Forty towns buy groundskeeping machines together by open tender, about 100 of this kind a year. Their gardeners and gravediggers move soil, gravel and wet leaves along narrow paths, over soft grass and through old gates. Hand barrows injure backs, and larger dumpers don't fit the gates.

They need a radio-controlled, battery-driven 4 x 4 wheelbarrow with a tipping tub and a winch, which one person walks beside. It works outdoors all year in rain and mud, among thorns and stones, and is hosed down afterwards. If the radio link fails it must stop, and a bystander must be able to stop it by hand. With its drives dead, it must still be possible to push it home.

The towns' own workshops do the repairs, so wear parts such as bearings and seals must be ordinary trade sizes. Bids are compared on price.

| Need | Target or limit |
|---|---|
| Payload | 350 kg |
| Narrowest gate | 800 mm clear |
| Length, height | at most 1,450 and 1,150 mm |
| Empty mass, for the trailers in use | at most 155 kg |
| Ground clearance | at least 150 mm |
| Speed on the level | at least 4 km/h |
| Slope of soil, laden | climb and hold 10° |
| Tipping on level ground | at least 45°, within 75 s |
| Full load stuck in the raised tub | machine stays on its wheels |
| Winch pull | 9 kN |
| Supply (depot chargers), drive power | 24 V, 1,200 W |
| Mixed work on one charge | 3 h |
| Price to the towns | at most €9,500 |

The designer's answer:

**What the gate leaves over**

The 800 mm gate rules the plan view, and the 350 kg load rules nearly everything else. I allow 141 kg for the machine, so laden it weighs 491 × 9.81 = 4.8 kN, or 1.2 kN a wheel. A 10° slope pulls back with 4,820 × sin 10° = 837 N. Soft soil adds about 9% of the weight, 430 N. On a 420 mm tyre that is 1,267 × 0.21 / 4 = 66.5 N m a wheel. Turning on the spot on paving is worse: I estimate 153 N m a wheel.

Steered wheels are the first thing I try. A tyre 420 by 126 turned 25° sweeps 420 sin 25° + 126 cos 25° = 292 mm. Between a guard at the gate's width and a frame wide enough for batteries, I have about 240 mm. So the wheels stay straight, and the machine turns by running its two sides at different speeds. It needs no steering gear, but it scrubs the ground. What that does to soft grass, above all with cleats on, stays open: it must be tried, and the towns asked whether wide turns will do.

A motor inside each wheel keeps shafts and chains out of the mud and leaves the lane between the wheels open. The lowest fixed pieces are the axle plates and torque arms, 22 mm below the axles and 188 mm above the ground. The turning hub bosses beside the tyres hang lower, at 155 mm. On 400 mm tyres they would hang at 145, 5 short of the clearance asked, so the tyres are 420.

**Getting 68 N m out of a small motor**

Four 300 W motors make up the 1,200 W. Each gives 2.6 N m rated in its closed hub and 6.7 at the controller's limit. A single gear stage of about 29 : 1 with an 18-tooth sun would need a ring of over 520 teeth, which at module 1 is wider than the tyre. I use two stages with fixed planet pins: 81/18 × 117/18 = 29.25. Less a tenth for losses, the wheel gets 68 N m rated and 175 peak, against 66.5 and 153.

Each planet's first wheel carries only 6.7 / 0.009 / 3 = 250 N at its teeth, so it is glass-filled nylon, moulded on its steel pinion and then hobbed. The pinion carries 175 / 0.0585 / 3 = 1.0 kN, so pinions and ring are hardened 42CrMo4.

Drum and covers are sand cast in A356 and turned; 400 drums and 800 covers a year don't pay for die-casting tools. One cover and one core cup serve both ends of the hub. The bearings are 6005 and 6001, and the seals 25 x 40 x 7, all trade sizes.

A spring-applied brake of 4 N m on each rotor holds 4 × 29.25 / 0.9 = 130 N m at the tyre, or 2.5 kN for the machine. The tyres are airless rubber with 32 webs, because thorns would flatten air-filled ones. The webs are 6 mm thick at the faces: at 5 mm, three of this length would buckle at 1.9 kN, and a wheel bears 2.1 as the tub tips. Ten bolted cleats on each tipping-end wheel give grip in soil and come off for paving.

Each axle is held at both ends. At peak torque each end passes 88 N m through its flats into a 12 mm torque arm, which is pinched on so that reversing can't hammer it loose.

**Tipping clear of the tyres**

The tub's hinge lies 19 mm outside the tipping-end axle. The lowered lip then reaches about 0.25 m past the tyres, so the heap falls clear of them. A hinge further in would be steadier but would drop the load nearer to the wheels.

The rams work hardest at the start. The load's moment is 3,430 N × 0.34 m = 1,170 N m, and tub and cradle bring it to about 1,220. The rams act on an arm of 120 mm, so they need 10.2 kN, and 10.6 with the spring and friction. One bought 8 kN ram can't do it. Two side by side carry 5.3 kN each, and leave the middle free for the winch-end batteries. Their screws lock themselves, and 216 mm of working stroke at 3.5 mm/s takes 62 s.

The hinge is 45 mm below the middle of the cradle's rails, so each rail is bent by 5.2 kN × 45 mm = 234 N m. In 30 x 20 x 3 tube that is near 200 MPa, and near 300 if the rams push their full 8 kN. That is below the 355 MPa at which S355 yields, with little to spare. But it comes back with every tip, so the fatigue of the welds at the hinge ears must still be worked out.

When the tub is down it rests on two polyurethane buffers. The rams' upper pins then float in short slots, so that bumps don't reach the screws.

The tub is 4 mm HDPE, vacuum formed. At 100 a year a forming tool is affordable and an injection mould isn't. Its bolts clamp 12 mm steel spacers in 15 mm holes, which lets the plastic swell in the sun.

**A frame of bent tube**

A guard of 25 mm tube runs round the wheels and carries the outer axle plates. Two bearers carry the inner plates, the battery tray and the winch. An upper loop carries the hinge, and two rails across it carry the buffers. Nearly all of it is S355 tube and laser-cut plate, welded and painted, which needs jigs but no special dies.

The winch pulls 9 kN, but the laden machine grips with perhaps 0.6 × 4.8 = 2.9 kN. For a full pull its tow eyes must be chained to something solid. The inner axle plates are drawn out along the bearers as keels, because the tubes alone would bend under that pull.

**Current, water and the stop button**

Four 12 V, 22 Ah lead blocks give 24 V × 44 Ah = 1,056 Wh. Lithium would save weight, but the price limit decides for lead. A second set would add 24 kg and break the mass limit.

Controllers and control board sit in two bought IP66 boxes between the wheels. The motor cables leave through the inner axle ends and the brake leads through the outer ones; both bores are potted. The rams' leads hang in loose bows at their feet.

A raised tub lets the hose in through the rams' slots, and the winch's contactor stands beyond the splash cover. So that contactor, and the fuse block and bus bar on the tray, are sealed units. Every stud and battery terminal, with the string fuses on two of them, is to be brushed with sealing lacquer once its lugs are tight, a step that isn't in the model yet.

Key and stop button are in series in the one circuit that feeds the brakes and the main contactor. Either of them cuts the drives and sets the brakes, even while the wheels are generating. The key's tow position lifts the brakes with the drives dead. If the batteries are flat, a charger or a spare pack on the charge socket must feed them.

**Putting it together**

The frame and cradle are welded and coated first. The hubs are built on the bench, lifted into open slots from below, shimmed, pinched and nutted, so a workshop can drop one wheel without touching the others. Batteries, rams and splash cover follow, then the tub on its cradle. Breaker and panel fuses face the tipping end and are reached with the tub down.

**Check against the brief**

Besides the lacquering, gear ratio, sums, tests and questions to the towns named above and below, two things stay open before release, and the model that follows has neither: a foot at the tipping end, and tyres of a trade size.

- Payload: to be tested. The sums above carry 350 kg, but the cradle's rails have little to spare, and their welds' fatigue isn't shown.
- Gate: met on the drawn sizes, but barely. It measures 795 mm over guard and axle ends and 797 over the cable ties. Weld distortion could use up the last 3 mm, so every guard is gauged after coating, and the driver must line it up well.
- Length and height: met with the tub down, 1,300 and 1,040 mm on a hard floor with cleats. Fully tipped, the tub stands about 1.5 m high.
- Mass: met on paper. My sum of the pieces, with winch and cleats, is just under 141 kg; it must be weighed with the foot on.
- Clearance: met unladen. With the cleats sunk in soil the fixed pieces stand 188 mm up, and the hubs' bosses beside the tyres 210 - 55 = 155. That leaves 5 for the rubber's give under load, still to be measured.
- Speed: 60 rpm on a 420 mm tyre is 4.75 km/h, met on the level. Rated torque holds only to 3.0 km/h, so it slows on climbs.
- Slope: holding is met, 2.5 kN against 0.84. Climbing needs 66.5 of 68 N m. If the foot brings the machine to 155 kg, 505 laden, that becomes 66.5 × 505 / 491 = 68.4, just over the rated torque, which leaves only what the motors can give for a short time. So the gears need about a tenth more ratio, which still leaves 4.75 / 1.1 = 4.3 km/h. All of it rests on my figure for soil; to be tested, with the motors' heat.
- Tipping: met on level ground, 52° in 62 s, or 50° on paving, where the cleats lift the tipping end. The 45° end wall then falls only 5 to 7°, so sticky loads need a rake.
- Stuck load: missed. I estimate that it stands about 3° of lean when fully tipped. Above 2° of lean the control board therefore shortens the tip. A whole load that slid to the lip in one lump could still rear the machine. So the tipping end must get a foot that swings down before the tub rises. Its reach, strength and sole have to be worked out for a whole load at the lip on soft grass, within the 14 kg still free.
- Winch: the bought unit is rated at 9 kN on its first layer only. On a full drum its peak of 160 N m gives 160 / 0.0325 = 4.9 kN. The towns must be asked whether 9 kN with the rope run out will do; if not, it needs a stronger winch. The frame, with the eyes chained, is to be tested.
- Supply and drive power: met, 24 V and 4 × 300 W.
- Three hours: to be tested. It allows an average of 350 W at most, and lead gives less than its rating at high current and in frost. Laden on soft soil, 430 N × 0.83 m/s = 357 W goes into the tyres alone, so the share of empty runs and standing must be worked out from the towns' rounds.
- Rain and hosing: to be tested, also with the tub raised, when the hose reaches the sealed units on the tray and the batteries' lacquered terminals.
- Stopping and pushing home: provided for; radio loss, stop button and tow position are to be tested. The machine carries no spare pack for flat batteries, so each depot must have one.
- Trade parts: met for bearings, seals and fasteners, but missed for the tyres, which are specially moulded and bonded to their drums. The towns must be asked whether exchange drums with new tyres will do; if not, drums and cleats must be redrawn for a filled trade tyre, and the weight of its filling checked against the mass limit.
- Price: not costed; pieces and labour must be added up against the €9,500 before any bid. Lead batteries, bought rams and winch, shared hub pieces and a frame that needs no special dies serve it.

design.py (build123d, millimetres) builds the pieces and their assembly, and ends with product, the parts list, where each made piece names the folder of its shop programs. Its other words: bodies: what moves as one, the first standing still; joins: how the copies of a body hold; joints: a tree, each at 0 in the pose drawn; stops: copies that meet at the end of a range; loops: pins that close a linkage; couples: gears, screws, belts and cables; rolls: how it runs on the floor; springs: their two ends; cables: drawn only; order: each copy with the way it comes from, and how far; show: about six seconds of the product at work; along: threaded on before the wire is fixed; carries: the load of its use; yearly: how many are made in a year; spec: the ratings, loads, sizes and flows of such a product; drives: what moves each axis; tools: tool points with their payload. Part 1 of 5:

FILE: design.py
"""Radio-controlled 4 x 4 tipping wheelbarrow: four geared hub motors, a tub on two electric rams, and a winch."""

import functools
import math

from build123d import *


def sin(degrees):
    return math.sin(math.radians(degrees))


def cos(degrees):
    return math.cos(math.radians(degrees))


def tan(degrees):
    return math.tan(math.radians(degrees))


SIDES = (-1, 1)
UP = (Align.CENTER, Align.CENTER, Align.MIN)
DOWN = (Align.CENTER, Align.CENTER, Align.MAX)
CLEAR = {3: 3.2, 4: 4.5, 5: 5.5, 6: 6.6, 8: 9}  # clearance holes
PITCH = {3: 0.5, 4: 0.7, 5: 0.8, 6: 1, 8: 1.25, 16: 1.5, 22: 1.5}
HEAD = {3: (5.6, 2.4), 4: (7, 4), 5: (8.5, 5), 6: (10, 6), 4.2: (8, 3.5)}  # pan and cap heads: diameter, height
BUTTON_HEAD = {4: (7.6, 2.2), 5: (9.5, 2.75), 6: (10.5, 3.3), 8: (14, 4.4)}
SUNK_HEAD = 2.24  # ISO 10642, in diameters
HEXAGON = {4: (7, 5), 5: (8, 6.2), 6: (10, 7), 8: (13, 9.2), 16: (24, 8), 22: (27, 3)}  # nuts: across flats, height
CLINCH = {4: (5.4, 7.9, 2), 6: (8.7, 11, 4)}  # self-clinching nuts: hole, body, height
SLIP, WIDE_SLIP = 0.03, 0.15  # comes off a pin or a small spigot, and off a large one
SHAFT_GRIP, HOUSING_GRIP = 0.01, 0.02  # k5 and N7, for the ring of a ball bearing that turns
HOUSING_SLIP, END_FLOAT = 0.01, 0.2  # the ring that stands is a push fit, h6 or H7, and each pair of bearings has end float

# Chassis
WHEELBASE, AXLE_Z = 620, 200  # heights are given on the level frame, with its axles at AXLE_Z
TUBE, TUBE_WALL, TUBE_BEND = 25, 2, 65
STRAIGHT_WALL = 1.5  # of the short posts and uprights
COPE_BACK = 5  # a coped end stops this short of the other tube's axis
GUARD_Y, GUARD_Z, GUARD_KINK, GUARD_END, GUARD_RISE = 385, 273, 352, 523, 25
GUARD_END_Z = GUARD_Z + (GUARD_END - GUARD_KINK) * tan(GUARD_RISE)
BEARER_Y, BEARER_KINK, BEARER_RISE = 122, 365, 11
BEARER_Z = GUARD_END_Z - (GUARD_END - BEARER_KINK) * tan(BEARER_RISE)
LOOP_X, LOOP_Y, LOOP_Z = 300, 285, 528
SQUARE = (25, 25, 2)  # top rails: width, height, wall
CROSS_TUBE = (*SQUARE[:2], 1.5, 3)  # a fourth size is the corners' radius
CROSS_X = (-40, 70)
TOP_RAIL_Y = 182
DECK_Z = LOOP_Z + TUBE / 2
AXLE_PLATE_T, AXLE_PLATE_FOOT, AXLE_PLATE_DROP = 6, 46, 22
INNER_PLATE_TOP, OUTER_PLATE_TOP, OUTER_PLATE_LAP = 90, 70, 3
KEEL_X, KEEL_DEPTH, KEEL_TIP, KEEL_WINDOW = (90, 500), 28, 12, (46, 34, 76)  # keels stiffen both ends of the bearers against the winch's pull
# A torque arm is pinched on each axle end's flats and screwed to its plate. At 88 N m an end, the flats bear 205 MPa at their edges and the axle 76 in shear.
TORQUE_T, TORQUE_W, TORQUE_SHOULDER, TORQUE_TIP, TORQUE_SLOT_TOP = 12, 42, 14, 9, 21
TORQUE_SCREWS, PINCH_DROP = (31, 46), 15.5  # above the axle and below it
SHIM_T, SHIM_MOST = 3, 5  # each welded fork is wider than its wheel; a shim of 1 to 5 is picked to fill it, and a washer under the nut makes up the 5
EYE_Y, EYE_H, EYE_R, EYE_HOLE, EYE_T, EYE_FOOT, EYE_BACK = 104, 28, 14, 14, 6, 24, 8
PEG_D, PEG_L, PEG_NECK_D, PEG_NECK = 12, 30, 8, (2, 26)
TIE_X, LOOP_TIE_X, TIE_W, TIE_T = (-235, -125, 125, 235), (-60, 150, 225), 3.6, 1.2

# Tyre
TYRE_R, TYRE_W, TYRE_CROWN = 210, 126, 4
TREAD_R, BAND_R, BASE_R = 198, 190, 125  # under the lugs, inside the tread band, outside the base band
WEBS, WEB_T, WEB_BOW, WEB_ROOT = 32, 6, 4, 4
WEB_DRAFT = 1.4  # webs swell to 9 in the middle; at 90 Shore A three buckle at 2.7 kN or more, and a wheel bears 1.2 laden and 2.1 tipping
LUGS, LUG_W, LUG_SLANT, LUG_FLANK = 24, 8, 30, 22
GLUE = 0.05

# Cleats on the tipping-end wheels: x runs round the tyre, y across it, z outward from the lugs
CLEATS, CLEAT_T, CLEAT_TIP, CLEAT_NOSE, CLEAT_RELIEF = 10, 2, 54, 6, 3  # the diamond's tips, and half their width
CLEAT_EDGE_H, CLEAT_FIN = 15, (122, 20, 3)
STANCE_PITCH = math.degrees(math.asin((CLEAT_T + CLEAT_FIN[1]) / WHEELBASE))  # on a hard floor the cleats lift the tipping end; in soil they sink, and the frame is level
CLEAT_TAB_W, CLEAT_TAB_H, CLEAT_TAB_R, CLEAT_SLOT = 34, 36, 10, 17
CLEAT_WINDOW = ((8, 36), (32, 0))  # mud falls out through these
CLEAT_BOLT = (6, 140, 16, 3.5, 4)  # DIN 603: thread, length, head, its height, square neck; one runs through a window of the tyre under each cleat
CLEAT_BOLT_R = BAND_R - TYRE_W / 2 * tan(WEB_DRAFT) - CLEAT_BOLT[0] / 2 - 0.2

# Hub: z runs along the axle from the wheel's middle, outward
INNER_FACE = BEARER_Y + AXLE_PLATE_T / 2 + SHIM_T
OUTER_FACE = GUARD_Y - TUBE / 2 - AXLE_PLATE_T
HUB_Y, HUB_HALF = (OUTER_FACE + INNER_FACE) / 2, (OUTER_FACE - INNER_FACE) / 2
SEAT_R, BEAD_R, BEAD_W, DRUM_WALL, RIM_LIP_R, RIM_FOOT = 120, 122, 4, 4, 117, 3
LEDGE_Z, LEDGE_T, MOUTH_R = 38, 7, 94
PAD_W, PAD_T, PAD_HOLE = 12, 14, 10  # the cover screws end blind in these, so that no hole passes the O-ring
COVER_R, COVER_T, COVER_BOLT_R, COVER_BOLTS = 108, 5, 101, 6
NECK_R, NECK_H, ORING_CORD, ORING_R, ORING_GROOVE = 88, 8, 2, 92.5, 3
BOSS_R, BOSS_H, BOSS_WALL, BOSS_ROOF, NOSE_R, NOSE_H, CAST_DRAFT, CAST_FILLET = 56, 60, 4, 6, 29, 78, 2, 3
RIBS, RIB_W, RIB_H, RIB_END, RIB_FILLET = 18, 5, 4, 92, 2
GREASE_PLUG, GREASE_PITCH, GREASE_R, GREASE_ANGLES = (8, 8, 12, 3), 1, 82, (20, 80)  # DIN 908 M8 x 1: thread, its length, collar, its height
FILLER_D, FILLER_H, FILLER_NECK, FILLER_FLUTES = 36, 12, 7, 12  # a red cap takes the place of one plug on each inner cover
WHEEL_BEARING, WHEEL_BEARING_Z = (25, 47, 12), 93  # 6005
SEAL, SEAL_Z, SEAL_LIP_D, SEAL_LEAD_D, SEAL_LEAD = (25, 40, 7), 106.5, 33, 22.5, 20  # the axle's lead-in is to DIN 3760
STUB_Z, STUB_FLANGE_D, STUB_FLANGE_T, STUB_SHOULDER_D, STUB_BOLT_R, STUB_BOLTS = 83, 58, 7, 29, 21, 6
AXLE_THREAD, AXLE_WASHER, AXLE_TAIL, AXLE_RUN_OUT, AXLE_BORE = 16, (17, 30, 3), 2, 2.5, 8.5  # M16 x 1.5; the tail stands out of the nut
AXLE_SEAT_D, AXLE_FLATS, FLAT_SLIP, AXLE_PLAY = SEAL_LEAD_D, 16.5, 0.05, 0.3  # the plain seat for plate and torque arm
AXLE_SEAT_L = AXLE_PLATE_T + TORQUE_T - 1
AXLE_END = AXLE_PLATE_T + TORQUE_T + AXLE_WASHER[2] + HEXAGON[AXLE_THREAD][1] + AXLE_TAIL
AXLE_SLOT, THRUST_D, THRUST_T = 5, 38, 2
BUNG_SEAT, BUNG_L, POTTING_L = (14, 28), 8, 25  # a rubber bung round the leads is the floor that the potting is poured on
BRAKE_BUNG_D, MOTOR_BUNG_D = 15.7, 15  # before they are squeezed into their seats
MOTOR_CABLE, MOTOR_CABLE_Y, BRAKE_LEAD, BRAKE_LEAD_AT = 8, 60, 1.6, (-2, 1.3)
BRAKE_PLUG, BRAKE_PLUG_X, BRAKE_PLUG_Z = (22, 8, 12), 270, 241
MOTOR_PLUG, MOTOR_PLUG_X, CLIP_FOOT, CLIP_T = (18, 70), 245, 28, 2
MOTOR_PLUG_NECK = 11.6  # the motor's half passes through the axle's washers and nut
GEAR_GAP, CORE_D, PLATE_T, SPIGOT_H, SHAFT_HOLE = 28, 113, 10, 2, 22
PLATE_POCKET, PLATE_POCKET_DEPTH = (18, 41), 4  # a ring between the bearing's hub and the planets' pins, which holds grease
CUP_D, CUP_H, CUP_FLANGE_T, CUP_FLOOR, CUP_BORE, CUP_HOLE, CUP_BEVEL = 91, 61, 6, 10, 83, 26, 7
CUP_Z = GEAR_GAP / 2 + PLATE_T
CORE_POST_D, CORE_POST_R = 10, 51
ROTOR_BEARING = (12, 28, 8)  # 6001
STATOR_D, STATOR_L, STATOR_BORE, STATOR_Z, WINDING_H, AIR_GAP = 85, 30, 63, 34, 5.5, 0.6
MAGNET_BORE, MAGNET_L = 51, 34
ROTOR_HUB_Z, ROTOR_HUB_L, ROTOR_HUB_COLLAR, ROTOR_HUB_RECESS = 27, 20, 55, 43
BRAKE_D, BRAKE_L, BRAKE_BOLT_R, BRAKE_HUB_Z, BRAKE_HUB_L = 76, 37, 33, 5, 14
BRAKE_Z = CUP_Z + SPIGOT_H
SHAFT_END_D, SHAFT_WAIST_D, SHAFT_MOTOR_END, SHAFT_BRAKE_END = 10, 15, 51, 46
KEY_W, KEY_SEAT, KEY_WAY, ROTOR_KEY_L, BRAKE_KEY_L = 3, 1.8, 1.4, 16, 10  # DIN 6885
ROTOR_KEY_Z, BRAKE_KEY_Z = -ROTOR_HUB_Z - ROTOR_HUB_L / 2, BRAKE_Z + BRAKE_HUB_Z + BRAKE_HUB_L / 2
CIRCLIP = {10: (9.6, 1.8, 3.3), 12: (11.5, 1.8, 3.3), 16: (15.2, 2.2, 3.7)}  # DIN 471: groove, back, lug
CIRCLIP_T, CIRCLIP_SLOT = 1, 1.1

# Two-stage star gear, 29.25 : 1
MODULE, BACKLASH, SUN_TEETH, PLANET_TEETH, PINION_TEETH = 1, 0.1, 18, 81, 18
RING_TEETH = SUN_TEETH + PLANET_TEETH + PINION_TEETH
PLANET_R = MODULE * (SUN_TEETH + PLANET_TEETH) / 2
PLANET_ANGLES, POST_ANGLES = (0, 120, 240), (60, 180, 300)
PLANET_BUSH, PLANET_PLAY = (8, 10, 9.5, 15), 0.2  # bore, seat, length, flange
PLANET_PIN, PIN_SEAT = (8, 40), 6.5
PIN_F7, PIN_PRESS = 0.02, 0.03  # the journal is f7, and runs 0.003 to 0.083 free in any pressed-in bush; only the pin's foot is larger, and tight in its plate
PLANET_L = GEAR_GAP - 2 * (1 + PLANET_PLAY)
PLANET_HUB_D, PLANET_HUB_L, PLANET_FACE, PLANET_WALL = 15, 13, 12, 3
SUN_Z, SUN_FACE, TOOTH_LEAD = -13, 13.5, 1.2
TIMING_R, TIMING_D = 33, 3  # three loose pins through plates and planets time the teeth while the core is screwed shut, and are then drawn
RING_D, RING_Z, RING_W, RING_BOLT_R, RING_BOLTS, RING_ADDENDUM = 142, 2, 15, 65.5, 6, 0.8
COLLAR_R, COLLAR_WALL, COLLAR_LIP, COLLAR_BOSS_D = 69.5, 4, 2.5, 11
COLLAR_H = LEDGE_Z - RING_Z - RING_W

# Cradle and tub: x from the tub's middle, z from the cradle's top
TUB_X, TUB_Z = 12, 592
RAIL = (30, 20, 3)  # the rams' thrust bends the rails, as the hinge lies below them
STRUT = (20, 20, 1.5)
CROSS_BAR = (*RAIL[:2], 1.5)  # the bars that the tub lies on
CRADLE_X, CRADLE_Y = 430, 220
FLOOR_BAR_X, TUB_BOLT_Y, TUB_HOLE = (0, -230), 120, 15  # the bolts clamp steel spacers, round which the tub can swell in the sun
SLEEVE_D, SLEEVE_HOLE, SLEEVE_BEVEL = 12, 12.2, 15  # welded in the bevel and dressed flush
STRUT_RISE, TOP_BAR_Z = 55, 280
NOSE_T, NOSE_PLATE_H, NOSE_FLANGE = 1.5, 138, 16  # the broad member between the tipping-end struts closes the cradle there
BRACKET, BRACKET_L, BRACKET_AT, BRACKET_PROUD, BRACKET_PLAY = (100, 50, 1.5), 32, (134, 70), 7, 0.4
GUSSET_T = 3
GUSSET = ((355, -20), (375, -25), (CRADLE_X, -25), (478, 68), (460, 72), (355, -6))  # its foot closes the lift beam's end
NOSE_GUSSET = ((372, -18), (425, -18), (436, -40), (465, -31), (461, 40), (440, 44), (399, 12), (372, -2))
NOSE_GUSSET_HOLE, NOSE_GUSSET_EYE = (448, -22), 13
SNAP_WIRE, SNAP_ENDS, SNAP_SPAN = 8, (15, 9.5), 47.5  # a snap hook 80 long in the near eye: its wire, its ends' radii, and their distance
SNAP_NOSE, SNAP_GATE_W = 8, 5
SNAP_FALL, SNAP_HANG = 33, 2.3
LINKS, LINK_WIRE, LINK_PITCH, LINK_W, LINK_SEAT = 3, 6, 24, 20, 0.3  # a wire strop joins the hook to a chain from the near upright, and goes slack as the tub tips
CHAIN_Z, CHAIN_TURN, CHAIN_RISE, CHAIN_LUG = 462, 232, 28, (11, 24, 6)  # its lug's radius, reach from the upright's axis, and thickness
CHAIN_WASHER = (6.4, 17, 3)  # DIN 7349, thick enough to bridge the link
TUB_WALL, TUB_H, TUB_FLOOR = 4, 410, (315, 200)
TUB_END_SLOPE, TUB_SIDE_DRAFT = 45, 20
TUB_CORNER_R, TUB_FLOOR_R, TUB_RIM_R, TUB_BEAD_R = 70, 50, 11, 8
RIM_FLAT, RIM_FALL, RIM_DRAFT, RIM_DROP, LIP_Z = 500, 40, 3, 28, 276
RIM_PLAN, RIM_TRIM = ((470, 381), (638, 338)), ((470, 387), (649, 349))
PANEL, PANEL_DEPTH, PANEL_EDGE, PANEL_R, PANEL_BLEND = ((285, 82), (440, 312)), 3.5, 9, 32, 12

# Tipping gear
HINGE_PIN, HINGE_BUSH, HINGE_BOSS_D, HINGE_BOSS_L, HINGE_LEAN = 16, (16, 18, 12, 24), 35, 26.6, 18
HINGE_X = -LOOP_X - (TUBE + HINGE_BOSS_D) / 2 * cos(HINGE_LEAN)
HINGE_Z = LOOP_Z + (TUBE + HINGE_BOSS_D) / 2 * sin(HINGE_LEAN)
HINGE_Y = CRADLE_Y - RAIL[0] / 2
EAR_T, EAR_R, EAR_W, EAR_LAP, PIN_PLAY = 5, 16, 44, 15, 0.3
PIN_HEAD_T, PIN_TAIL, PIN_FLOAT = 4, 3, 0.8
# Two rams stand side by side. Each pushes 5.3 kN, on an arm of 120, to start a rated load; their own end stops limit the tip to 52 degrees.
RAM_Y, RAM_CLOSED, RAM_STROKE, RAM_RISE, RAM_PIN = 102, 425, 220, 13.5, 12
RAM_OVERRUN = 4  # once the tub has landed on its buffers, the rams draw in this much further along the slots and carry nothing
RAM_ROD, RAM_TUBE, RAM_HOLE, RAM_MOTOR, RAM_CAN = 25, 38, 12.2, 42, 100
RAM_GEARBOX, RAM_GEARBOX_W, RAM_OFFSET, RAM_NECK, RAM_SEAMS = (25, 105), 46, 60, 20, (52, 82)  # along the tube from the foot's pin; the motor lies RAM_OFFSET beside it
FORK_T, FORK_GAP, FORK_R, FORK_REACH, FORK_LAP, LIFT_SLOT = 4, 26, 17, 22, 22, 5
FORK_FOOT, FORK_WAIST, FORK_WINDOW = (-24, -4), 42, (76, 14)  # where a ram's fork stands on the tray, from its pin, and its width behind the pin
LIFT_BEAM, PIVOT_BEAM, PIVOT_BEAM_X = (50, 25, 2), (30, 25, 2), -86  # the lift beam is the cradle's winch end
LIFT_X, LIFT_Z, RAM_L = TUB_X + CRADLE_X - LIFT_BEAM[0] - FORK_REACH, TUB_Z - 10, RAM_CLOSED + RAM_OVERRUN
RAM_FOOT_X, RAM_FOOT_Z = LIFT_X - (RAM_L - LIFT_SLOT / 2) * cos(RAM_RISE), LIFT_Z - (RAM_L - LIFT_SLOT / 2) * sin(RAM_RISE)
PIN_HEAD = {HINGE_PIN: 20, RAM_PIN: 16}
PIN_GRIP = {HINGE_PIN: RAIL[0] + 2 * EAR_T + PIN_FLOAT, RAM_PIN: FORK_GAP + 2 * FORK_T + PIN_FLOAT}
SPRING_D, SPRING_WIRE, SPRING_COILS, SPRING_FREE, SPRING_Y = 22, 2.5, 70, 212, -234
SPRING_PEG, SPRING_SPAN, SPRING_FALL = (-231, 581), 222, 9
SPRING_L = SPRING_SPAN + PEG_NECK_D + SPRING_WIRE
ROD_Y, ROD_BEND, ROD_L, ROD_THREAD, ROD_HEAD, ROD_LUG_AT = -210, 12, 160, 45, (12, 3), 130  # a threaded hook rod carries on the spring's line, and sets its tension
ROD_LUG_R, ROD_LUG_W = 11, 18
REST_X, BUFFER_D, BUFFER_H, BUFFER_STUD = 190, 30, 30, 20  # hard pads under the rest bar, 1.2 kN/mm each
RIVET_NUT, RIVET_HOLE, RIVET_THREAD, PENNY_WASHER = (16, 1.5, 16.5), 11, 8, (8.4, 24, 2)  # M8: head, its thickness, length under it

# Sheet work and electrics
SHEET = 1.5
SPLASH_X, SPLASH_Y, SPLASH_SLOT, SPLASH_SCREW_X, TAPPING_PILOT = 305, 195, (-78, 54), (-250, 60), 3.3
SPLASH_T, SPLASH_GAP, SPLASH_NOTCH = 1.2, 1, 34
TRAY_X, TRAY_Y, TRAY_END_Y, TRAY_LIP = 288, 130, 106, 20
DRAIN, DRAIN_X, FLOOR_WINDOW, FLOOR_WINDOW_X, SIDE_WINDOW, SIDE_WINDOW_Y = (60, 64), -145, (120, 50), 180, (116, 64), 34
CHANNEL_DRAIN, CHANNEL_DRAIN_AT = (130, 26), (155, 104)  # under each ram
TRAY_Z = BEARER_Z + TUBE / 2
FLOOR_Z = TRAY_Z + SHEET
GROMMET, POST_GROMMET = (40, 32, 48, 2.2), (20, 15, 25, 2)  # hole, bore, lip, its thickness
TRAY_GROMMET, WALL_WINDOW = (18, 80), 62
FASCIA_Y, FASCIA_H, BREAKER_Z, BREAKER_WINDOW, PANEL_FUSE_Y, PANEL_FUSE_Z = 65, 150, 105, 45, 22, 45  # the tray's wall at the tipping end
BATTERY, BATTERY_PLAY = (181, 77, 167), (2, 1.5)  # the pockets take blocks of up to 185 x 80
PLUS, MINUS = 1, -1  # a block's plus terminal is the larger one, at its own +x
TERMINAL, TERMINAL_D, TERMINAL_H, TERMINAL_TAP = (78, 26), {PLUS: 14, MINUS: 12}, 3, 12
STRING_FUSE, FUSE_TONGUE, FUSE_TONGUE_T = (22, 56, 18), 11, 1.5
BATTERY_X, BATTERY_Y = (wall - SHEET - play - size / 2 for wall, play, size in zip((TRAY_X, TRAY_Y), BATTERY_PLAY, BATTERY))
INNER_PAIR_X, INNER_PAIR_Y = 178, BATTERY[1] / 2 + 0.25  # the winch-end blocks stand together, between the rams
FENCE = (120, 15, 2)
CLAMP, CLAMP_L, CLAMP_HOLE, CLAMP_ROD_L = (25, 25, 3), 212, 14, 190
CLAMP_HOLES = (24, BATTERY[0] / 2 + BATTERY_PLAY[0] + 6 / 2)  # rods stand between the tipping-end blocks, and at both ends of the others
BOX, BOX_LID_H, BOX_CORNER, BOX_X, BOX_Z, BOX_PORT_Y = (240, 160, 70), 20, 6, 18, 417, -38
BOX_FLOOR, BOX_WALL, BOX_POST, BOX_SCREW_IN, BOX_SCREW_SUNK, BOX_TAP = 3, 3.5, 12, 6.5, 5, 12
GASKET, GASKET_T, GASKET_GROOVE, TONGUE_W, TONGUE_H = (1.25, 4.25), 2.5, 3, 1.5, 1.1  # the box's tongue squeezes the gasket by a quarter
ENTRY, ENTRY_LIP, ENTRY_GRIP = (50, 58), 3, 0.4  # a rubber plate, tight in an M50 hole, pierced for each lead
FAR_ENTRY = {  # each lead's x and z from the plate's middle, and its diameter
    "signal": (-9, 6, 4), **{(name, s): (s * u, v, d) for s in SIDES for name, u, v, d in (("motor", 6.5, -12.5, MOTOR_CABLE), ("plus", 16, -6, 5), ("minus", 17, 1.5, 5))}}
NEAR_ENTRY = {**FAR_ENTRY, "receiver": (-9, -1, 3), "winch": (5, 14, 4), "actuator": (-5, 14, 5), "run": (9, -1, 3), "drive": (9, 4, 3), "return": (9, 9, 3), "tow": (0, 6, 3),
              **{("brake", s, t, k): (2.4 * s + 1.2 * k, -2 - 1.3 * t, BRAKE_LEAD) for s in SIDES for t in SIDES for k in SIDES}}
CAP_H, CAP_PLAY, CAP_SEAT, CAP_SCREW = 22, (0.2, 0.5), 0.8, 14  # a post's cap sits on its bends, CAP_SEAT above the rim; its screwed ends spring to fit
CONTROLLER, CONTROLLER_X, CONTROLLER_BOLTS, FOOT_T = (52, 100, 34), 78, 112, 2
BOARD, BOARD_CORNER, BOARD_Y, BOARD_HOLES, BOARD_BOSS_D, BOARD_Z = (100, 80, 1.6), 3, 30, (90, 70), 7, 9
BOARD_PLUGS = {"supply": (-34, 31), "actuator": (-18, 33), "brakes": (-3, 33), "winch": (10, 34), "receiver": (28, 34), "near": (-45, -8), "far": (45, -8)}
FUSES_AT, CONTACTOR_AT, MINUS_POST_AT, SPLITTER_AT = (38, -26), (-45, 0), (38, 26), (-90, 0)
SWITCHGEAR_W, SWITCHGEAR_BOLTS, SWITCHGEAR_FOOT, STUD_PITCH = 46, 62, 4, 24
BREAKER_H, FUSES_H, CONTACTOR_H, MINUS_POST_H, STUD_H, MINUS_STUD_H, AUXILIARY_Y = 36, 24, 54, 20, 16, 20, -15
RECEIVER, RECEIVER_X, SPLITTER = (46, 26, 14), 105, (20, 30, 18)
POST, POST_X, POST_Y, POST_H = (60, 80, 1.5), 25, 330, 182
POST_FOOT, POST_FOOT_Y = (135, 72, 2), 336
POST_Z = GUARD_Z + CROSS_TUBE[1] / 2 + POST_FOOT[2]
PANEL_THREAD, PANEL_HOLE, PANEL_BEZEL, PANEL_BODY, BUTTON_Z = 22, 22.5, 29.5, 40, 110  # 22 mm panel controls

# Winch: x up the bearers' slope, z square to it from the mount's underside
WINCH_X, WINCH_FEET_X, WINCH_FEET_Y = 440, 38, (-90, 34)  # quad-bike pattern, M8 on 76 x 124
WINCH_BAR = (30, 30, 2)
MOUNT_T, MOUNT_X, MOUNT_Y, FRONT_H, FRONT_WINDOW = 3, 64, 135, 82, (88, 30)
MOUNT_DRAINS = {-28: (70, 92), 86: (70, 62)}  # under the drum and the motor
FAIRLEAD, FAIRLEAD_SLOT, FAIRLEAD_BOLTS, FAIRLEAD_Z = (136, 44, 12), (80, 22), 110, 52  # quad-bike pattern
TAIL_X, TAIL_Y, CHEEK_W, CHEEK_H, CHEEK_BOLT_Z, CHEEK_STAY = -116, (-108, -40), 48, 88, (18, 78), (12, 12)
SUPPORT, SUPPORT_ARCH, WINCH_AXIS_Z, WINCH_ROPE_R = (100, 20, 135), 9, 85, 35
WINCH_GEARBOX_L, WINCH_GEARBOX_DROP, WINCH_MOTOR_D, WINCH_MOTOR_L, WINCH_JOURNAL, WINCH_TIE_D = 22, 46, 76, 118, 30, 8
SOLENOID, STAY_TAP = (44, 48, 40), 10
HOOK_SHANK, HOOK_LEAN, HOOK_BOWL, HOOK_BACK, HOOK_TIP, HOOK_T, HOOK_EYE = 50, 22, 10, 23, 11, 10, (6, 13)  # 510 MPa in its back at 9 kN
LATCH_T, HOOK_HANG = 0.8, 12.25  # the parked hook's bowl is this far above the tow eye's hole
WINCH_Y = sum(WINCH_FEET_Y) / 2
ROPE_Z = WINCH_AXIS_Z - WINCH_ROPE_R + 2.5


# ---------------------------------------------------------------- sketches and stock that several pieces share


def section(points, rounds=()):
    """Half section about z through (r, z) points; rounds: (point's index, radius)."""
    with BuildSketch(Plane.XZ) as half:
        Polygon(*points, align=None)
        for k, radius in rounds:
            fillet(half.vertices().sort_by_distance((*points[k], 0))[0], radius)
    return half.sketch


def circle_of(radius, angles):
    return [(radius * cos(a), radius * sin(a)) for a in angles]


def evenly(count, start=0):
    return [start + 360 * k / count for k in range(count)]


def corner_r(size):
    return size[3] if len(size) > 3 else 1.5 * size[2]


def box_tube(size, length, start=0, end=0):
    """Box section along x, centred; start and end are mitres across y."""
    w, h, wall = size[:3]
    with BuildPart() as tube:
        with BuildSketch(Plane.YZ):
            RectangleRounded(w, h, corner_r(size))
            RectangleRounded(w - 2 * wall, h - 2 * wall, corner_r(size) - wall, mode=Mode.SUBTRACT)
        extrude(amount=length / 2 + w, both=True)
        split(bisect_by=Plane((-length / 2, 0, 0), z_dir=(cos(start), -sin(start), 0)))
        split(bisect_by=Plane((length / 2, 0, 0), z_dir=(-cos(end), sin(end), 0)))
    return tube.part


def round_tube(points):
    """Round tube bent through the corner points."""
    with BuildPart() as tube:
        with BuildLine() as path:
            FilletPolyline(*points, radius=TUBE_BEND) if len(points) > 2 else Line(*points)
        with BuildSketch(Plane(points[0], z_dir=Vector(points[1]) - Vector(points[0]))):
            Circle(TUBE / 2)
            Circle(TUBE / 2 - (TUBE_WALL if len(points) > 2 else STRAIGHT_WALL), mode=Mode.SUBTRACT)
        sweep(path=path.line)
    return tube.part


def cope(point, way):
    """The tube that a coped end fits on."""
    return Solid.make_cylinder(TUBE / 2, 4 * TUBE, Plane(Vector(point) - Vector(way) * 2 * TUBE, z_dir=way))


def wall_plane(turn, reach):
    """A flange's outer face, reach from the origin toward the angle turn; its y is the height."""
    return Plane((reach * cos(turn), reach * sin(turn), 0), (-sin(turn), cos(turn), 0), (cos(turn), sin(turn), 0))


def flange(turn, reach, span, outline, t):
    """A wall folded up at an inside radius of one thickness, over span along the edge."""
    wall = wall_plane(turn, reach)
    with BuildPart() as fold:
        with BuildSketch(Plane(wall.from_local_coords((span[0], 2 * t, -2 * t)), wall.z_dir, -wall.x_dir)):
            Circle(2 * t)
            Circle(t, mode=Mode.SUBTRACT)
            Rectangle(2 * t, 2 * t, align=(Align.MIN, Align.MAX), mode=Mode.INTERSECT)
        extrude(amount=span[1] - span[0], dir=wall.x_dir)
        extrude(wall * outline, amount=t, dir=-wall.z_dir)
    return fold.part


def wall_outline(span, height, t, holes=(), r=2):
    with BuildSketch() as wall:
        with Locations((span[0], 2 * t)):
            Rectangle(span[1] - span[0], height - 2 * t, align=Align.MIN)
        if r:
            fillet(wall.vertices().group_by(Axis.Y)[-1], r)
        for u, v, d in holes:
            with Locations((u, v)):
                Circle(d / 2, mode=Mode.SUBTRACT)
    return wall.sketch


def lug_outline(r, w, h, hole):
    """An eye of radius r at the origin, widening to w at the height h."""
    touch = math.degrees(math.atan2(h, w / 2) - math.acos(r / math.hypot(h, w / 2)))
    with BuildSketch() as lug:
        with BuildLine():
            Polyline((r * cos(touch), r * sin(touch)), (w / 2, h), (-w / 2, h), (-r * cos(touch), r * sin(touch)))
            ThreePointArc((-r * cos(touch), r * sin(touch)), (0, -r), (r * cos(touch), r * sin(touch)))
        make_face()
        Circle(hole / 2, mode=Mode.SUBTRACT)
    return lug.sketch


def flank(teeth, low, high, thinner, count=4):
    """(radius, angle from the tooth's middle) along a 20 degree involute."""
    pitch = MODULE * teeth / 2
    base = pitch * cos(20)
    roll = lambda r: math.degrees(math.sqrt(r * r - base * base) / base - math.acos(base / r))
    half = math.degrees((math.pi * MODULE / 2 - thinner) / 2 / pitch) + roll(pitch)
    first = max(low, base)
    return [(r, half - roll(r)) for r in (first + (high - first) * k / (count - 1) for k in range(count))]


def gear_outline(teeth, below=1.25, above=1, thinner=BACKLASH):
    """Involute teeth, the first on +x."""
    root, tip = MODULE * (teeth / 2 - below), MODULE * (teeth / 2 + above)
    side = flank(teeth, root, tip, thinner)
    spot = lambda r, a: (r * cos(a), r * sin(a))
    edges = []
    for a in evenly(teeth):
        for s in SIDES:
            edges.append(Edge.make_spline([spot(r, a + s * half) for r, half in side]))
            if side[0][0] > root:
                edges.append(Edge.make_line(spot(root, a + s * side[0][1]), spot(side[0][0], a + s * side[0][1])))
        edges.append(Edge.make_three_point_arc(*[spot(tip, a + s * side[-1][1]) for s in (-1, 0, 1)]))
        edges.append(Edge.make_three_point_arc(*[spot(root, a + b) for b in (side[0][1], 180 / teeth, 360 / teeth - side[0][1])]))
    return Face(Wire(edges))


# ---------------------------------------------------------------- chassis

GUARD_PATH = [(s * x, y, z) for s in SIDES for x, y, z in ((GUARD_END, 0, GUARD_END_Z), (GUARD_END, -GUARD_Y, GUARD_END_Z), (GUARD_KINK, -GUARD_Y, GUARD_Z))[::-s]]
LOOP_PATH = [(-LOOP_X, 0, 0), (-LOOP_X, -LOOP_Y, 0), (LOOP_X, -LOOP_Y, 0), (LOOP_X, 0, 0)]
BEARER_TIP = (GUARD_END - COPE_BACK * cos(BEARER_RISE), GUARD_END_Z - BEARER_Z - COPE_BACK * sin(BEARER_RISE))
BEARER_PATH = [(s * x, z, 0) for s in SIDES for x, z in (BEARER_TIP, (BEARER_KINK, 0))[::-s]]
CROSS_TOP = GUARD_Z + CROSS_TUBE[1] / 2
LOOP_POST_L, SPACER_L, UPRIGHT_L = LOOP_Z - CROSS_TOP, BEARER_Z - CROSS_TOP, LOOP_Z - BEARER_Z


def make_guard_half():
    with BuildPart() as guard:
        add(round_tube(GUARD_PATH))
    return guard.part


def make_loop_half():
    with BuildPart() as loop:
        add(round_tube(LOOP_PATH))
    return loop.part


def make_bearer():
    with BuildPart() as bearer:
        add(round_tube(BEARER_PATH))
        add([cope((s * GUARD_END, GUARD_END_Z - BEARER_Z, 0), (0, 0, 1)) for s in SIDES], mode=Mode.SUBTRACT)
    return bearer.part


def coped_post(length):
    with BuildPart() as post:
        add(round_tube([(0, 0, 0), (length - COPE_BACK, 0, 0)]))
        add(cope((length, 0, 0), (0, 0, 1)), mode=Mode.SUBTRACT)
    return post.part


def make_loop_post():
    return coped_post(LOOP_POST_L)


def make_spacer():  # between cross tube and bearer
    return coped_post(SPACER_L)


def make_upright():
    with BuildPart() as upright:
        add(round_tube([(COPE_BACK, 0, 0), (UPRIGHT_L - COPE_BACK, 0, 0)]))
        add([cope((0, 0, 0), (0, 0, 1)), cope((UPRIGHT_L, 0, 0), (0, 1, 0))], mode=Mode.SUBTRACT)
    return upright.part


def make_cross_tube():
    with BuildPart() as tube:
        add(box_tube(CROSS_TUBE, 2 * (GUARD_Y - COPE_BACK)))
        add([cope((s * GUARD_Y, 0, 0), (0, 0, 1)) for s in SIDES], mode=Mode.SUBTRACT)
    return tube.part


TOP_RAIL_HOLES = [(REST_X, RIVET_HOLE), *[(x, TAPPING_PILOT) for x in SPLASH_SCREW_X]]


def make_top_rail():
    with BuildPart() as rail:
        add(box_tube(SQUARE, 2 * (LOOP_X - COPE_BACK)))
        add([cope((s * LOOP_X, 0, 0), (0, 1, 0)) for s in SIDES], mode=Mode.SUBTRACT)
        for x, d in TOP_RAIL_HOLES:
            with Locations((x, 0, 0)):
                Cylinder(d / 2, SQUARE[1], align=UP, mode=Mode.SUBTRACT)
    return rail.part


def axle_hole():
    with BuildSketch() as hole:
        Circle((AXLE_SEAT_D + AXLE_PLAY) / 2)
        Rectangle(AXLE_FLATS + AXLE_PLAY, 2 * AXLE_SEAT_D, mode=Mode.INTERSECT)
    return hole.sketch


def axle_plate(*top, window=None):
    """The axle's flats slide up the slot; the torque arm is screwed above it."""
    with BuildPart() as plate:
        with BuildSketch() as outline:
            Polygon((-AXLE_PLATE_FOOT / 2, -AXLE_PLATE_DROP), (AXLE_PLATE_FOOT / 2, -AXLE_PLATE_DROP), *top, align=None)
            fillet(outline.vertices().group_by(Axis.Y)[0], 8)
            add(axle_hole(), mode=Mode.SUBTRACT)
            Rectangle(AXLE_FLATS + AXLE_PLAY, 2 * AXLE_PLATE_DROP, align=(Align.CENTER, Align.MAX), mode=Mode.SUBTRACT)
            chamfer(outline.vertices().group_by(Axis.Y)[0].sort_by(lambda v: abs(v.X))[:2], 2)
            with Locations(*[(0, y) for y in TORQUE_SCREWS]):
                Circle(6 / 2, mode=Mode.SUBTRACT)  # M6
            if window:
                with Locations((0, window[2])):
                    RectangleRounded(*window[:2], 10, mode=Mode.SUBTRACT)
        extrude(amount=AXLE_PLATE_T)
    return plate.part


INNER_PLATE_H, OUTER_PLATE_H = BEARER_Z - TUBE / 2 - AXLE_Z, GUARD_Z + OUTER_PLATE_LAP - AXLE_Z


PIVOT_BEAM_L = 2 * TOP_RAIL_Y - SQUARE[0]
KEEL_BACK, KEEL_KINK, KEEL_FRONT = (x - WHEELBASE / 2 for x in (KEEL_X[0], BEARER_KINK + TUBE / 2 * tan(BEARER_RISE / 2), KEEL_X[1]))
KEEL_LOW, KEEL_HIGH = INNER_PLATE_H - KEEL_DEPTH, INNER_PLATE_H + (KEEL_FRONT - KEEL_KINK) * tan(BEARER_RISE)
KEEL_FORE = [(INNER_PLATE_TOP / 2, KEEL_LOW), (KEEL_FRONT, KEEL_HIGH - KEEL_TIP), (KEEL_FRONT, KEEL_HIGH)]
KEEL_AFT = [(KEEL_BACK, INNER_PLATE_H), (KEEL_BACK, INNER_PLATE_H - KEEL_TIP), (KEEL_BACK + 2 * KEEL_DEPTH, KEEL_LOW), (-INNER_PLATE_TOP / 2, KEEL_LOW)]


def make_keel_plate():  # the inner axle plate, drawn out along the bearer and round its kink
    return axle_plate(*KEEL_FORE, (KEEL_KINK, INNER_PLATE_H), *KEEL_AFT, window=KEEL_WINDOW)


def make_outer_axle_plate():
    return axle_plate((OUTER_PLATE_TOP / 2, OUTER_PLATE_H), (-OUTER_PLATE_TOP / 2, OUTER_PLATE_H))


def torque_arm_outline(slot):
    """Two jaws, with a slot of that width between them, under a tapering arm."""
    tip = TORQUE_SCREWS[-1]
    with BuildSketch() as outline:
        add(Pos(0, tip) * Rot(0, 0, 180) * lug_outline(TORQUE_TIP, TORQUE_W, tip - TORQUE_SHOULDER, CLEAR[6]))
        with Locations((0, TORQUE_SHOULDER)):
            Rectangle(TORQUE_W, TORQUE_SHOULDER + AXLE_PLATE_DROP, align=(Align.CENTER, Align.MAX))
        with Locations((0, TORQUE_SLOT_TOP - AXLE_FLATS / 2 - AXLE_PLATE_DROP)):
            SlotCenterToCenter(2 * AXLE_PLATE_DROP, slot, rotation=90, mode=Mode.SUBTRACT)
        chamfer(outline.vertices().group_by(Axis.Y)[0].sort_by(lambda v: abs(v.X))[2:], 1.2)
        with Locations((0, TORQUE_SCREWS[0])):
            Circle(CLEAR[6] / 2, mode=Mode.SUBTRACT)
    return outline.sketch


def make_torque_arm():  # a screw under the axle draws its jaws onto the flats
    with BuildPart() as arm:
        extrude(torque_arm_outline(AXLE_FLATS), amount=TORQUE_T, dir=(0, 0, 1))
        with Locations(Plane.YZ * Pos(-PINCH_DROP, TORQUE_T / 2)):
            Cylinder(CLEAR[6] / 2, TORQUE_W, align=UP, mode=Mode.SUBTRACT)
            Cylinder(6 / 2, TORQUE_W, align=DOWN, mode=Mode.SUBTRACT)  # M6
    return arm.part


def make_thrust_washer():  # spreads the axle's shoulder over the slotted plate, and shields the seal
    with BuildPart() as washer:
        with BuildSketch():
            Circle(THRUST_D / 2)
            add(axle_hole(), mode=Mode.SUBTRACT)
        extrude(amount=THRUST_T)
    return washer.part


def make_axle_shim():  # dropped over the axle's flats once the wheel is in its fork
    with BuildPart() as shim:
        with BuildSketch() as outline:
            Circle(THRUST_D / 2)
            add(axle_hole(), mode=Mode.SUBTRACT)
            Rectangle(AXLE_FLATS + AXLE_PLAY, THRUST_D, align=(Align.CENTER, Align.MAX), mode=Mode.SUBTRACT)
            fillet(outline.vertices().group_by(Axis.Y)[0], 2)
        extrude(amount=SHIM_T)
    return shim.part


def make_pivot_beam():  # leads the rams' thrust into the top rails, which take it straight to the hinge
    with BuildPart() as beam:
        add(box_tube(PIVOT_BEAM, PIVOT_BEAM_L))
    return beam.part


def make_tow_eye():
    with BuildPart() as eye:
        with BuildSketch():
            add(lug_outline(EYE_R, EYE_FOOT, EYE_H - EYE_BACK, EYE_HOLE))
            with Locations((0, EYE_H)):
                Circle(TUBE / 2, mode=Mode.SUBTRACT)
        extrude(amount=EYE_T)
    return eye.part


PEG_PROFILE = [(0, 0), (PEG_D / 2, 0), (PEG_D / 2, PEG_NECK[0]), (PEG_NECK_D / 2, PEG_NECK[0]), (PEG_NECK_D / 2, PEG_NECK[1]), (PEG_D / 2, PEG_NECK[1]),
               (PEG_D / 2, PEG_L - 1), (PEG_D / 2 - 1, PEG_L), (0, PEG_L)]


def make_spring_peg():
    with BuildPart() as peg:
        revolve(section(PEG_PROFILE), Axis.Z)
    return peg.part


def make_return_spring():
    with BuildPart() as spring:
        Cylinder(SPRING_D / 2, SPRING_L, align=UP)
        Hole(SPRING_D / 2 - SPRING_WIRE)
        with Locations(Plane.XZ * Pos(0, SPRING_L / 2)), GridLocations(0, SPRING_L - SPRING_D + SPRING_WIRE, 1, 2):
            Hole(SPRING_D / 2 - SPRING_WIRE)  # the eyes of its hooks
    return spring.part


ROD_LEG = ROD_Y - SPRING_Y + SPRING_D / 2 + 2  # from the rod's axis to its head
ROD_PATH = [(ROD_L, 0, 0), (0, 0, 0), (0, -ROD_LEG, 0)]


def make_spring_rod():
    with BuildPart() as rod:
        with BuildLine() as path:
            FilletPolyline(*ROD_PATH, radius=ROD_BEND)
        with BuildSketch(Plane.YZ.offset(ROD_L)):
            Circle(PEG_NECK_D / 2)  # M8
        sweep(path=path.line)
        with Locations(Plane.XZ.offset(ROD_LEG)):
            Cylinder(ROD_HEAD[0] / 2, ROD_HEAD[1], align=UP)
    return rod.part


def make_rod_lug():
    with BuildPart() as lug:
        extrude(lug_outline(ROD_LUG_R, ROD_LUG_W, -ROD_Y - TOP_RAIL_Y - SQUARE[0] / 2, CLEAR[8]), amount=FORK_T, dir=(0, 0, 1))
    return lug.part


def make_chain_lug():
    r, reach, t = CHAIN_LUG
    with BuildPart() as lug:
        extrude(lug_outline(r, 3 * r, reach - TUBE / 2, 6), amount=t, dir=(0, 0, 1))  # M6
    return lug.part


def make_hinge_boss():
    with BuildPart() as boss:
        Cylinder(HINGE_BOSS_D / 2, HINGE_BOSS_L, align=UP)
        Hole(HINGE_BUSH[1] / 2)
        chamfer(boss.edges().filter_by(GeomType.CIRCLE), 0.5)
    return boss.part


def pin_profile(d):
    r, groove, head, grip = (d - SLIP) / 2, CIRCLIP[d][0] / 2, PIN_HEAD[d] / 2, PIN_GRIP[d]
    end = grip + CIRCLIP_SLOT + PIN_TAIL
    return [(0, -PIN_HEAD_T), (head - 0.8, -PIN_HEAD_T), (head, 0.8 - PIN_HEAD_T), (head, 0), (r, 0), (r, grip), (groove, grip),
            (groove, grip + CIRCLIP_SLOT), (r, grip + CIRCLIP_SLOT), (r, end - 1), (r - 1, end), (0, end)]


def make_hinge_pin():
    with BuildPart() as pin:
        revolve(section(pin_profile(HINGE_PIN)), Axis.Z)
    return pin.part


def make_ram_pin():
    with BuildPart() as pin:
        revolve(section(pin_profile(RAM_PIN)), Axis.Z)
    return pin.part


def make_fork_plate():  # it stands on the tray and reaches up to the pivot beam, with the ram's pin at the origin
    back, front = (PIVOT_BEAM_X + s * (PIVOT_BEAM[0] / 2 - corner_r(PIVOT_BEAM)) - RAM_FOOT_X for s in SIDES)
    top, floor = DECK_Z - PIVOT_BEAM[1] - RAM_FOOT_Z, FLOOR_Z - RAM_FOOT_Z
    with BuildPart() as plate:
        with BuildSketch():
            with BuildLine():
                Polyline((0, FORK_R), (front, FORK_R), (front, top), (back, top), (-FORK_WAIST, 0), (FORK_FOOT[0], floor), (FORK_FOOT[1], floor), (FORK_R, 0))
                RadiusArc((FORK_R, 0), (0, FORK_R), -FORK_R)
            make_face()
            Circle((RAM_PIN + PIN_PLAY) / 2, mode=Mode.SUBTRACT)
            with Locations((sum(FORK_FOOT) / 2 + 0.5, floor / 2)):
                SlotOverall(*FORK_WINDOW, rotation=90, mode=Mode.SUBTRACT)
        extrude(amount=FORK_T, dir=(0, 0, 1))
    return plate.part


def make_lift_fork():  # it straddles the lift beam, and its slot lies along the lowered ram
    drop, reach = LIFT_Z - TUB_Z + LIFT_BEAM[1] / 2, FORK_REACH + FORK_LAP
    with BuildPart() as plate:
        with BuildSketch():
            add(Rot(0, 0, -90 - math.degrees(math.atan2(drop, reach))) * lug_outline(FORK_R, LIFT_BEAM[1] + 4 * FORK_T, reach, RAM_PIN / 2))
            SlotCenterToCenter(LIFT_SLOT, RAM_PIN + PIN_PLAY, rotation=RAM_RISE, mode=Mode.SUBTRACT)
            with Locations((FORK_REACH, -drop)):
                Rectangle(LIFT_BEAM[0], LIFT_BEAM[1] + PIN_PLAY, align=(Align.MIN, Align.CENTER), mode=Mode.SUBTRACT)
        extrude(amount=FORK_T)
    return plate.part


def make_hinge_ear():
    with BuildPart() as ear:
        extrude(lug_outline(EAR_R, EAR_W, TUB_Z - RAIL[1] + EAR_LAP - HINGE_Z, HINGE_PIN + PIN_PLAY), amount=EAR_T, dir=(0, 0, 1))
    return ear.part


# ---------------------------------------------------------------- cradle and tub

RAIL_L, BAR_L = 2 * CRADLE_X - LIFT_BEAM[0], 2 * (CRADLE_Y - RAIL[0])
NOSE_PLATE_L, TOP_BAR_L = 2 * (CRADLE_Y - STRUT[0]), 2 * CRADLE_Y
WALL_POINT = Vector(TUB_FLOOR[0] + TOP_BAR_Z / tan(TUB_END_SLOPE), 0, TOP_BAR_Z)  # where the top bar bears on the tub
WALL_UP, WALL_OUT = Vector(cos(TUB_END_SLOPE), 0, sin(TUB_END_SLOPE)), Vector(sin(TUB_END_SLOPE), 0, -cos(TUB_END_SLOPE))
STRUT_FOOT, STRUT_WAY = Vector(CRADLE_X - STRUT[0] / 2 / sin(STRUT_RISE), 0, 0), Vector(cos(STRUT_RISE), 0, sin(STRUT_RISE))
STRUT_L = ((WALL_POINT - STRUT_FOOT).dot(WALL_UP) - RAIL[1] / 2) / STRUT_WAY.dot(WALL_UP)

STRUT_MITRES = (90 - STRUT_RISE, TUB_END_SLOPE - STRUT_RISE)


def make_cradle_rail():
    with BuildPart() as rail:
        add(box_tube(RAIL, RAIL_L))
    return rail.part


def make_floor_bar():
    with BuildPart() as bar:
        add(box_tube(CROSS_BAR, BAR_L))
        with Locations(*[Plane((0, 0, s * RAIL[1] / 2), (1, 0, 0), (0, 0, s)) for s in SIDES]), GridLocations(2 * TUB_BOLT_Y, 0, 2, 1):
            CounterSinkHole(SLEEVE_HOLE / 2, SLEEVE_BEVEL / 2, RAIL[1] / 2, 90)
    return bar.part


def make_top_bar():
    with BuildPart() as bar:
        add(box_tube(CROSS_BAR, TOP_BAR_L))
        with Locations(*[Plane((0, s * RAIL[0] / 2, 0), (1, 0, 0), (0, s, 0)) for s in SIDES]), GridLocations(2 * TUB_BOLT_Y, 0, 2, 1):
            CounterSinkHole(SLEEVE_HOLE / 2, SLEEVE_BEVEL / 2, RAIL[0] / 2, 90)
    return bar.part


def make_sleeve(length):  # keeps a bolt from crushing its bar
    with BuildPart() as sleeve:
        Cylinder(SLEEVE_D / 2, length, align=DOWN)
        Hole(CLEAR[8] / 2)
    return sleeve.part


def make_floor_sleeve():
    return make_sleeve(RAIL[1])


def make_wall_sleeve():
    return make_sleeve(RAIL[0])


def make_rest_bar():  # it carries the tub's floor, and lands on the buffers
    with BuildPart() as bar:
        add(box_tube(CROSS_BAR, BAR_L))
    return bar.part


def make_lift_beam():
    with BuildPart() as beam:
        add(box_tube(LIFT_BEAM, TOP_BAR_L))
    return beam.part


def make_strut():
    with BuildPart() as strut:
        add(box_tube(STRUT, STRUT_L, *STRUT_MITRES))
    return strut.part


NOSE_SPANS = ((-NOSE_PLATE_L / 2, NOSE_PLATE_L / 2), (1 - BAR_L / 2, BAR_L / 2 - 1))


def make_nose_plate():
    """From its lower edge up the struts; the upper flange is folded toward the tub, the lower one away from it."""
    upper, lower = NOSE_SPANS
    with BuildPart() as plate:
        with BuildSketch():
            with Locations((0, NOSE_PLATE_H / 2)):
                Rectangle(NOSE_PLATE_L, NOSE_PLATE_H - 4 * NOSE_T)
            with Locations(*[(s * BRACKET_AT[0], BRACKET_AT[1]) for s in SIDES]):
                RectangleRounded(BRACKET[0] + BRACKET_PLAY, BRACKET[1] + BRACKET_PLAY, corner_r(BRACKET), mode=Mode.SUBTRACT)
        extrude(amount=NOSE_T)
        add(flange(90, NOSE_PLATE_H, upper, wall_outline(upper, NOSE_FLANGE, NOSE_T), NOSE_T))
        add(Pos(0, 0, NOSE_T) * Rot(0, 180, 0) * flange(-90, 0, lower, wall_outline(lower, NOSE_FLANGE, NOSE_T), NOSE_T))
    return plate.part


def make_nose_bracket():
    with BuildPart() as bracket:
        add(box_tube(BRACKET, BRACKET_L))
    return bracket.part


def make_gusset():
    with BuildPart() as gusset:
        with BuildSketch() as outline:
            Polygon(*GUSSET, align=None)
            fillet(outline.vertices(), 2)
        extrude(amount=GUSSET_T)
    return gusset.part


def make_nose_gusset():
    with BuildPart() as gusset:
        with BuildSketch() as outline:
            Polygon(*NOSE_GUSSET, align=None)
            fillet(outline.vertices(), 3)
            with Locations(NOSE_GUSSET_HOLE):
                Circle(NOSE_GUSSET_EYE / 2, mode=Mode.SUBTRACT)
        extrude(amount=GUSSET_T)
    return gusset.part


def tub_basin(depth):
    """The tub's hollow, grown by depth from its inside face, with a sunk panel in each side."""
    inset = TUB_WALL - depth
    half = lambda z: (TUB_FLOOR[0] + z / tan(TUB_END_SLOPE) - inset / sin(TUB_END_SLOPE), TUB_FLOOR[1] + z * tan(TUB_SIDE_DRAFT) - inset / cos(TUB_SIDE_DRAFT))
    with BuildPart() as basin:
        for k, (plane, mode) in enumerate(((Plane.XZ, Mode.ADD), (Plane.YZ, Mode.INTERSECT))):
            with BuildSketch(plane):
                Polygon(*[(s * half(z)[k], z) for s, z in ((-1, inset), (1, inset), (1, TUB_H + 60), (-1, TUB_H + 60))], align=None)
            extrude(amount=900, both=True, mode=mode)
        fillet(basin.edges().group_by(Axis.Z)[1], TUB_CORNER_R - inset)
        fillet(basin.faces().sort_by(Axis.Z)[0].edges(), TUB_FLOOR_R - inset)
        shift = inset * math.tan(math.atan2(PANEL_DEPTH, PANEL_EDGE) / 2)
        for side in SIDES:
            wall = Plane((0, side * TUB_FLOOR[1], 0), (1, 0, 0), (0, -side * cos(TUB_SIDE_DRAFT), sin(TUB_SIDE_DRAFT)))
            for height, grow in ((inset - PANEL_DEPTH, shift + PANEL_EDGE), (inset + PANEL_DEPTH, shift - PANEL_EDGE)):
                with BuildSketch(wall.offset(height)) as panel:
                    Polygon(*[(s * x, side * z / cos(TUB_SIDE_DRAFT)) for s, rows in ((side, PANEL), (-side, PANEL[::-1])) for x, z in rows], align=None)
                    fillet(panel.vertices(), PANEL_R)
                    offset(amount=grow)
            loft(ruled=True, mode=Mode.SUBTRACT)
            flats = lambda: basin.faces().filter_by(wall).sort_by(Axis(wall.origin, wall.z_dir))
            fillet(flats()[0].inner_wires()[0].edges(), PANEL_BLEND - inset)
            fillet(flats()[1].edges(), PANEL_BLEND + inset)
    return basin.part


def rim_plan(quarter, grow=0):
    """The rim from above: parallel in the middle, narrowing toward both ends."""
    half = [(x, -y) for x, y in quarter] + list(quarter[::-1])
    with BuildSketch() as plan:
        Polygon(*half, *[(-x, -y) for x, y in half], align=None)
        for (x, _), radius in zip(quarter, (100, 60)):
            fillet(plan.vertices().filter_by(lambda v: abs(abs(v.X) - x) < 0.01), radius)
        if grow:
            offset(amount=grow)
    return plan.sketch


def rim_roof(top, depth, low):
    """The rim from the side: flat at top, falling toward both ends, level again at low."""
    knee = RIM_FLAT - depth * tan(RIM_FALL / 2)
    foot = knee + (top - low) / tan(RIM_FALL)
    half = [(760, -20), (760, low - depth), (foot, low - depth), (knee, top - depth)]
    with BuildSketch(Plane.XZ) as roof:
        Polygon(*half, *[(-x, z) for x, z in half[::-1]], align=None)
        for x, radius in ((knee, 25 - depth), (foot, 25 + depth)):
            fillet(roof.vertices().filter_by(lambda v: abs(abs(v.X) - x) < 0.01), radius)
    return roof.sketch


@functools.cache
def tub_former(depth):
    """All that lies more than depth under the tub's upper face."""
    steep = lambda face: abs(face.normal_at().Z) < 0.2 and abs(face.center().Y) < 400 and abs(face.center().X) < 700
    with BuildPart() as former:
        extrude(Pos(0, 0, TUB_H + 1) * rim_plan(RIM_PLAN, -depth), amount=-200)
        draft(former.faces().filter_by(steep), Plane.XY.offset(TUB_H), RIM_DRAFT)
        extrude(rim_roof(TUB_H, depth, LIP_Z - 30), amount=450, both=True, mode=Mode.INTERSECT)
        skirt = lambda: former.faces().filter_by(steep).sort_by(Axis.Y)[0].edges().sort_by(Axis.Z)
        fillet(skirt()[-1], TUB_RIM_R - depth)
        extrude(rim_roof(TUB_H - RIM_DROP, depth, LIP_Z), amount=450, both=True)
        fillet(skirt()[0], TUB_BEAD_R + depth)  # the skirt flares into a small bead
        add(tub_basin(depth), mode=Mode.SUBTRACT)
        fillet(former.faces().sort_by(Axis.Z)[-1].edges().sort_by(lambda e: abs(e.center().Y))[0], TUB_RIM_R - depth)
    return former.part


def mirrored(vector, side):
    return Vector(side * vector.X, vector.Y, vector.Z)


# each tub bolt's place on the tub's outside, and the way it points
TUB_BOLTS = [(Vector(x, t * TUB_BOLT_Y, 0), Vector(0, 0, -1)) for x in FLOOR_BAR_X[::-1] for t in SIDES]
TUB_BOLTS += [(mirrored(WALL_POINT, s) + Vector(0, t * TUB_BOLT_Y, 0), mirrored(WALL_OUT, s)) for s in SIDES for t in SIDES]
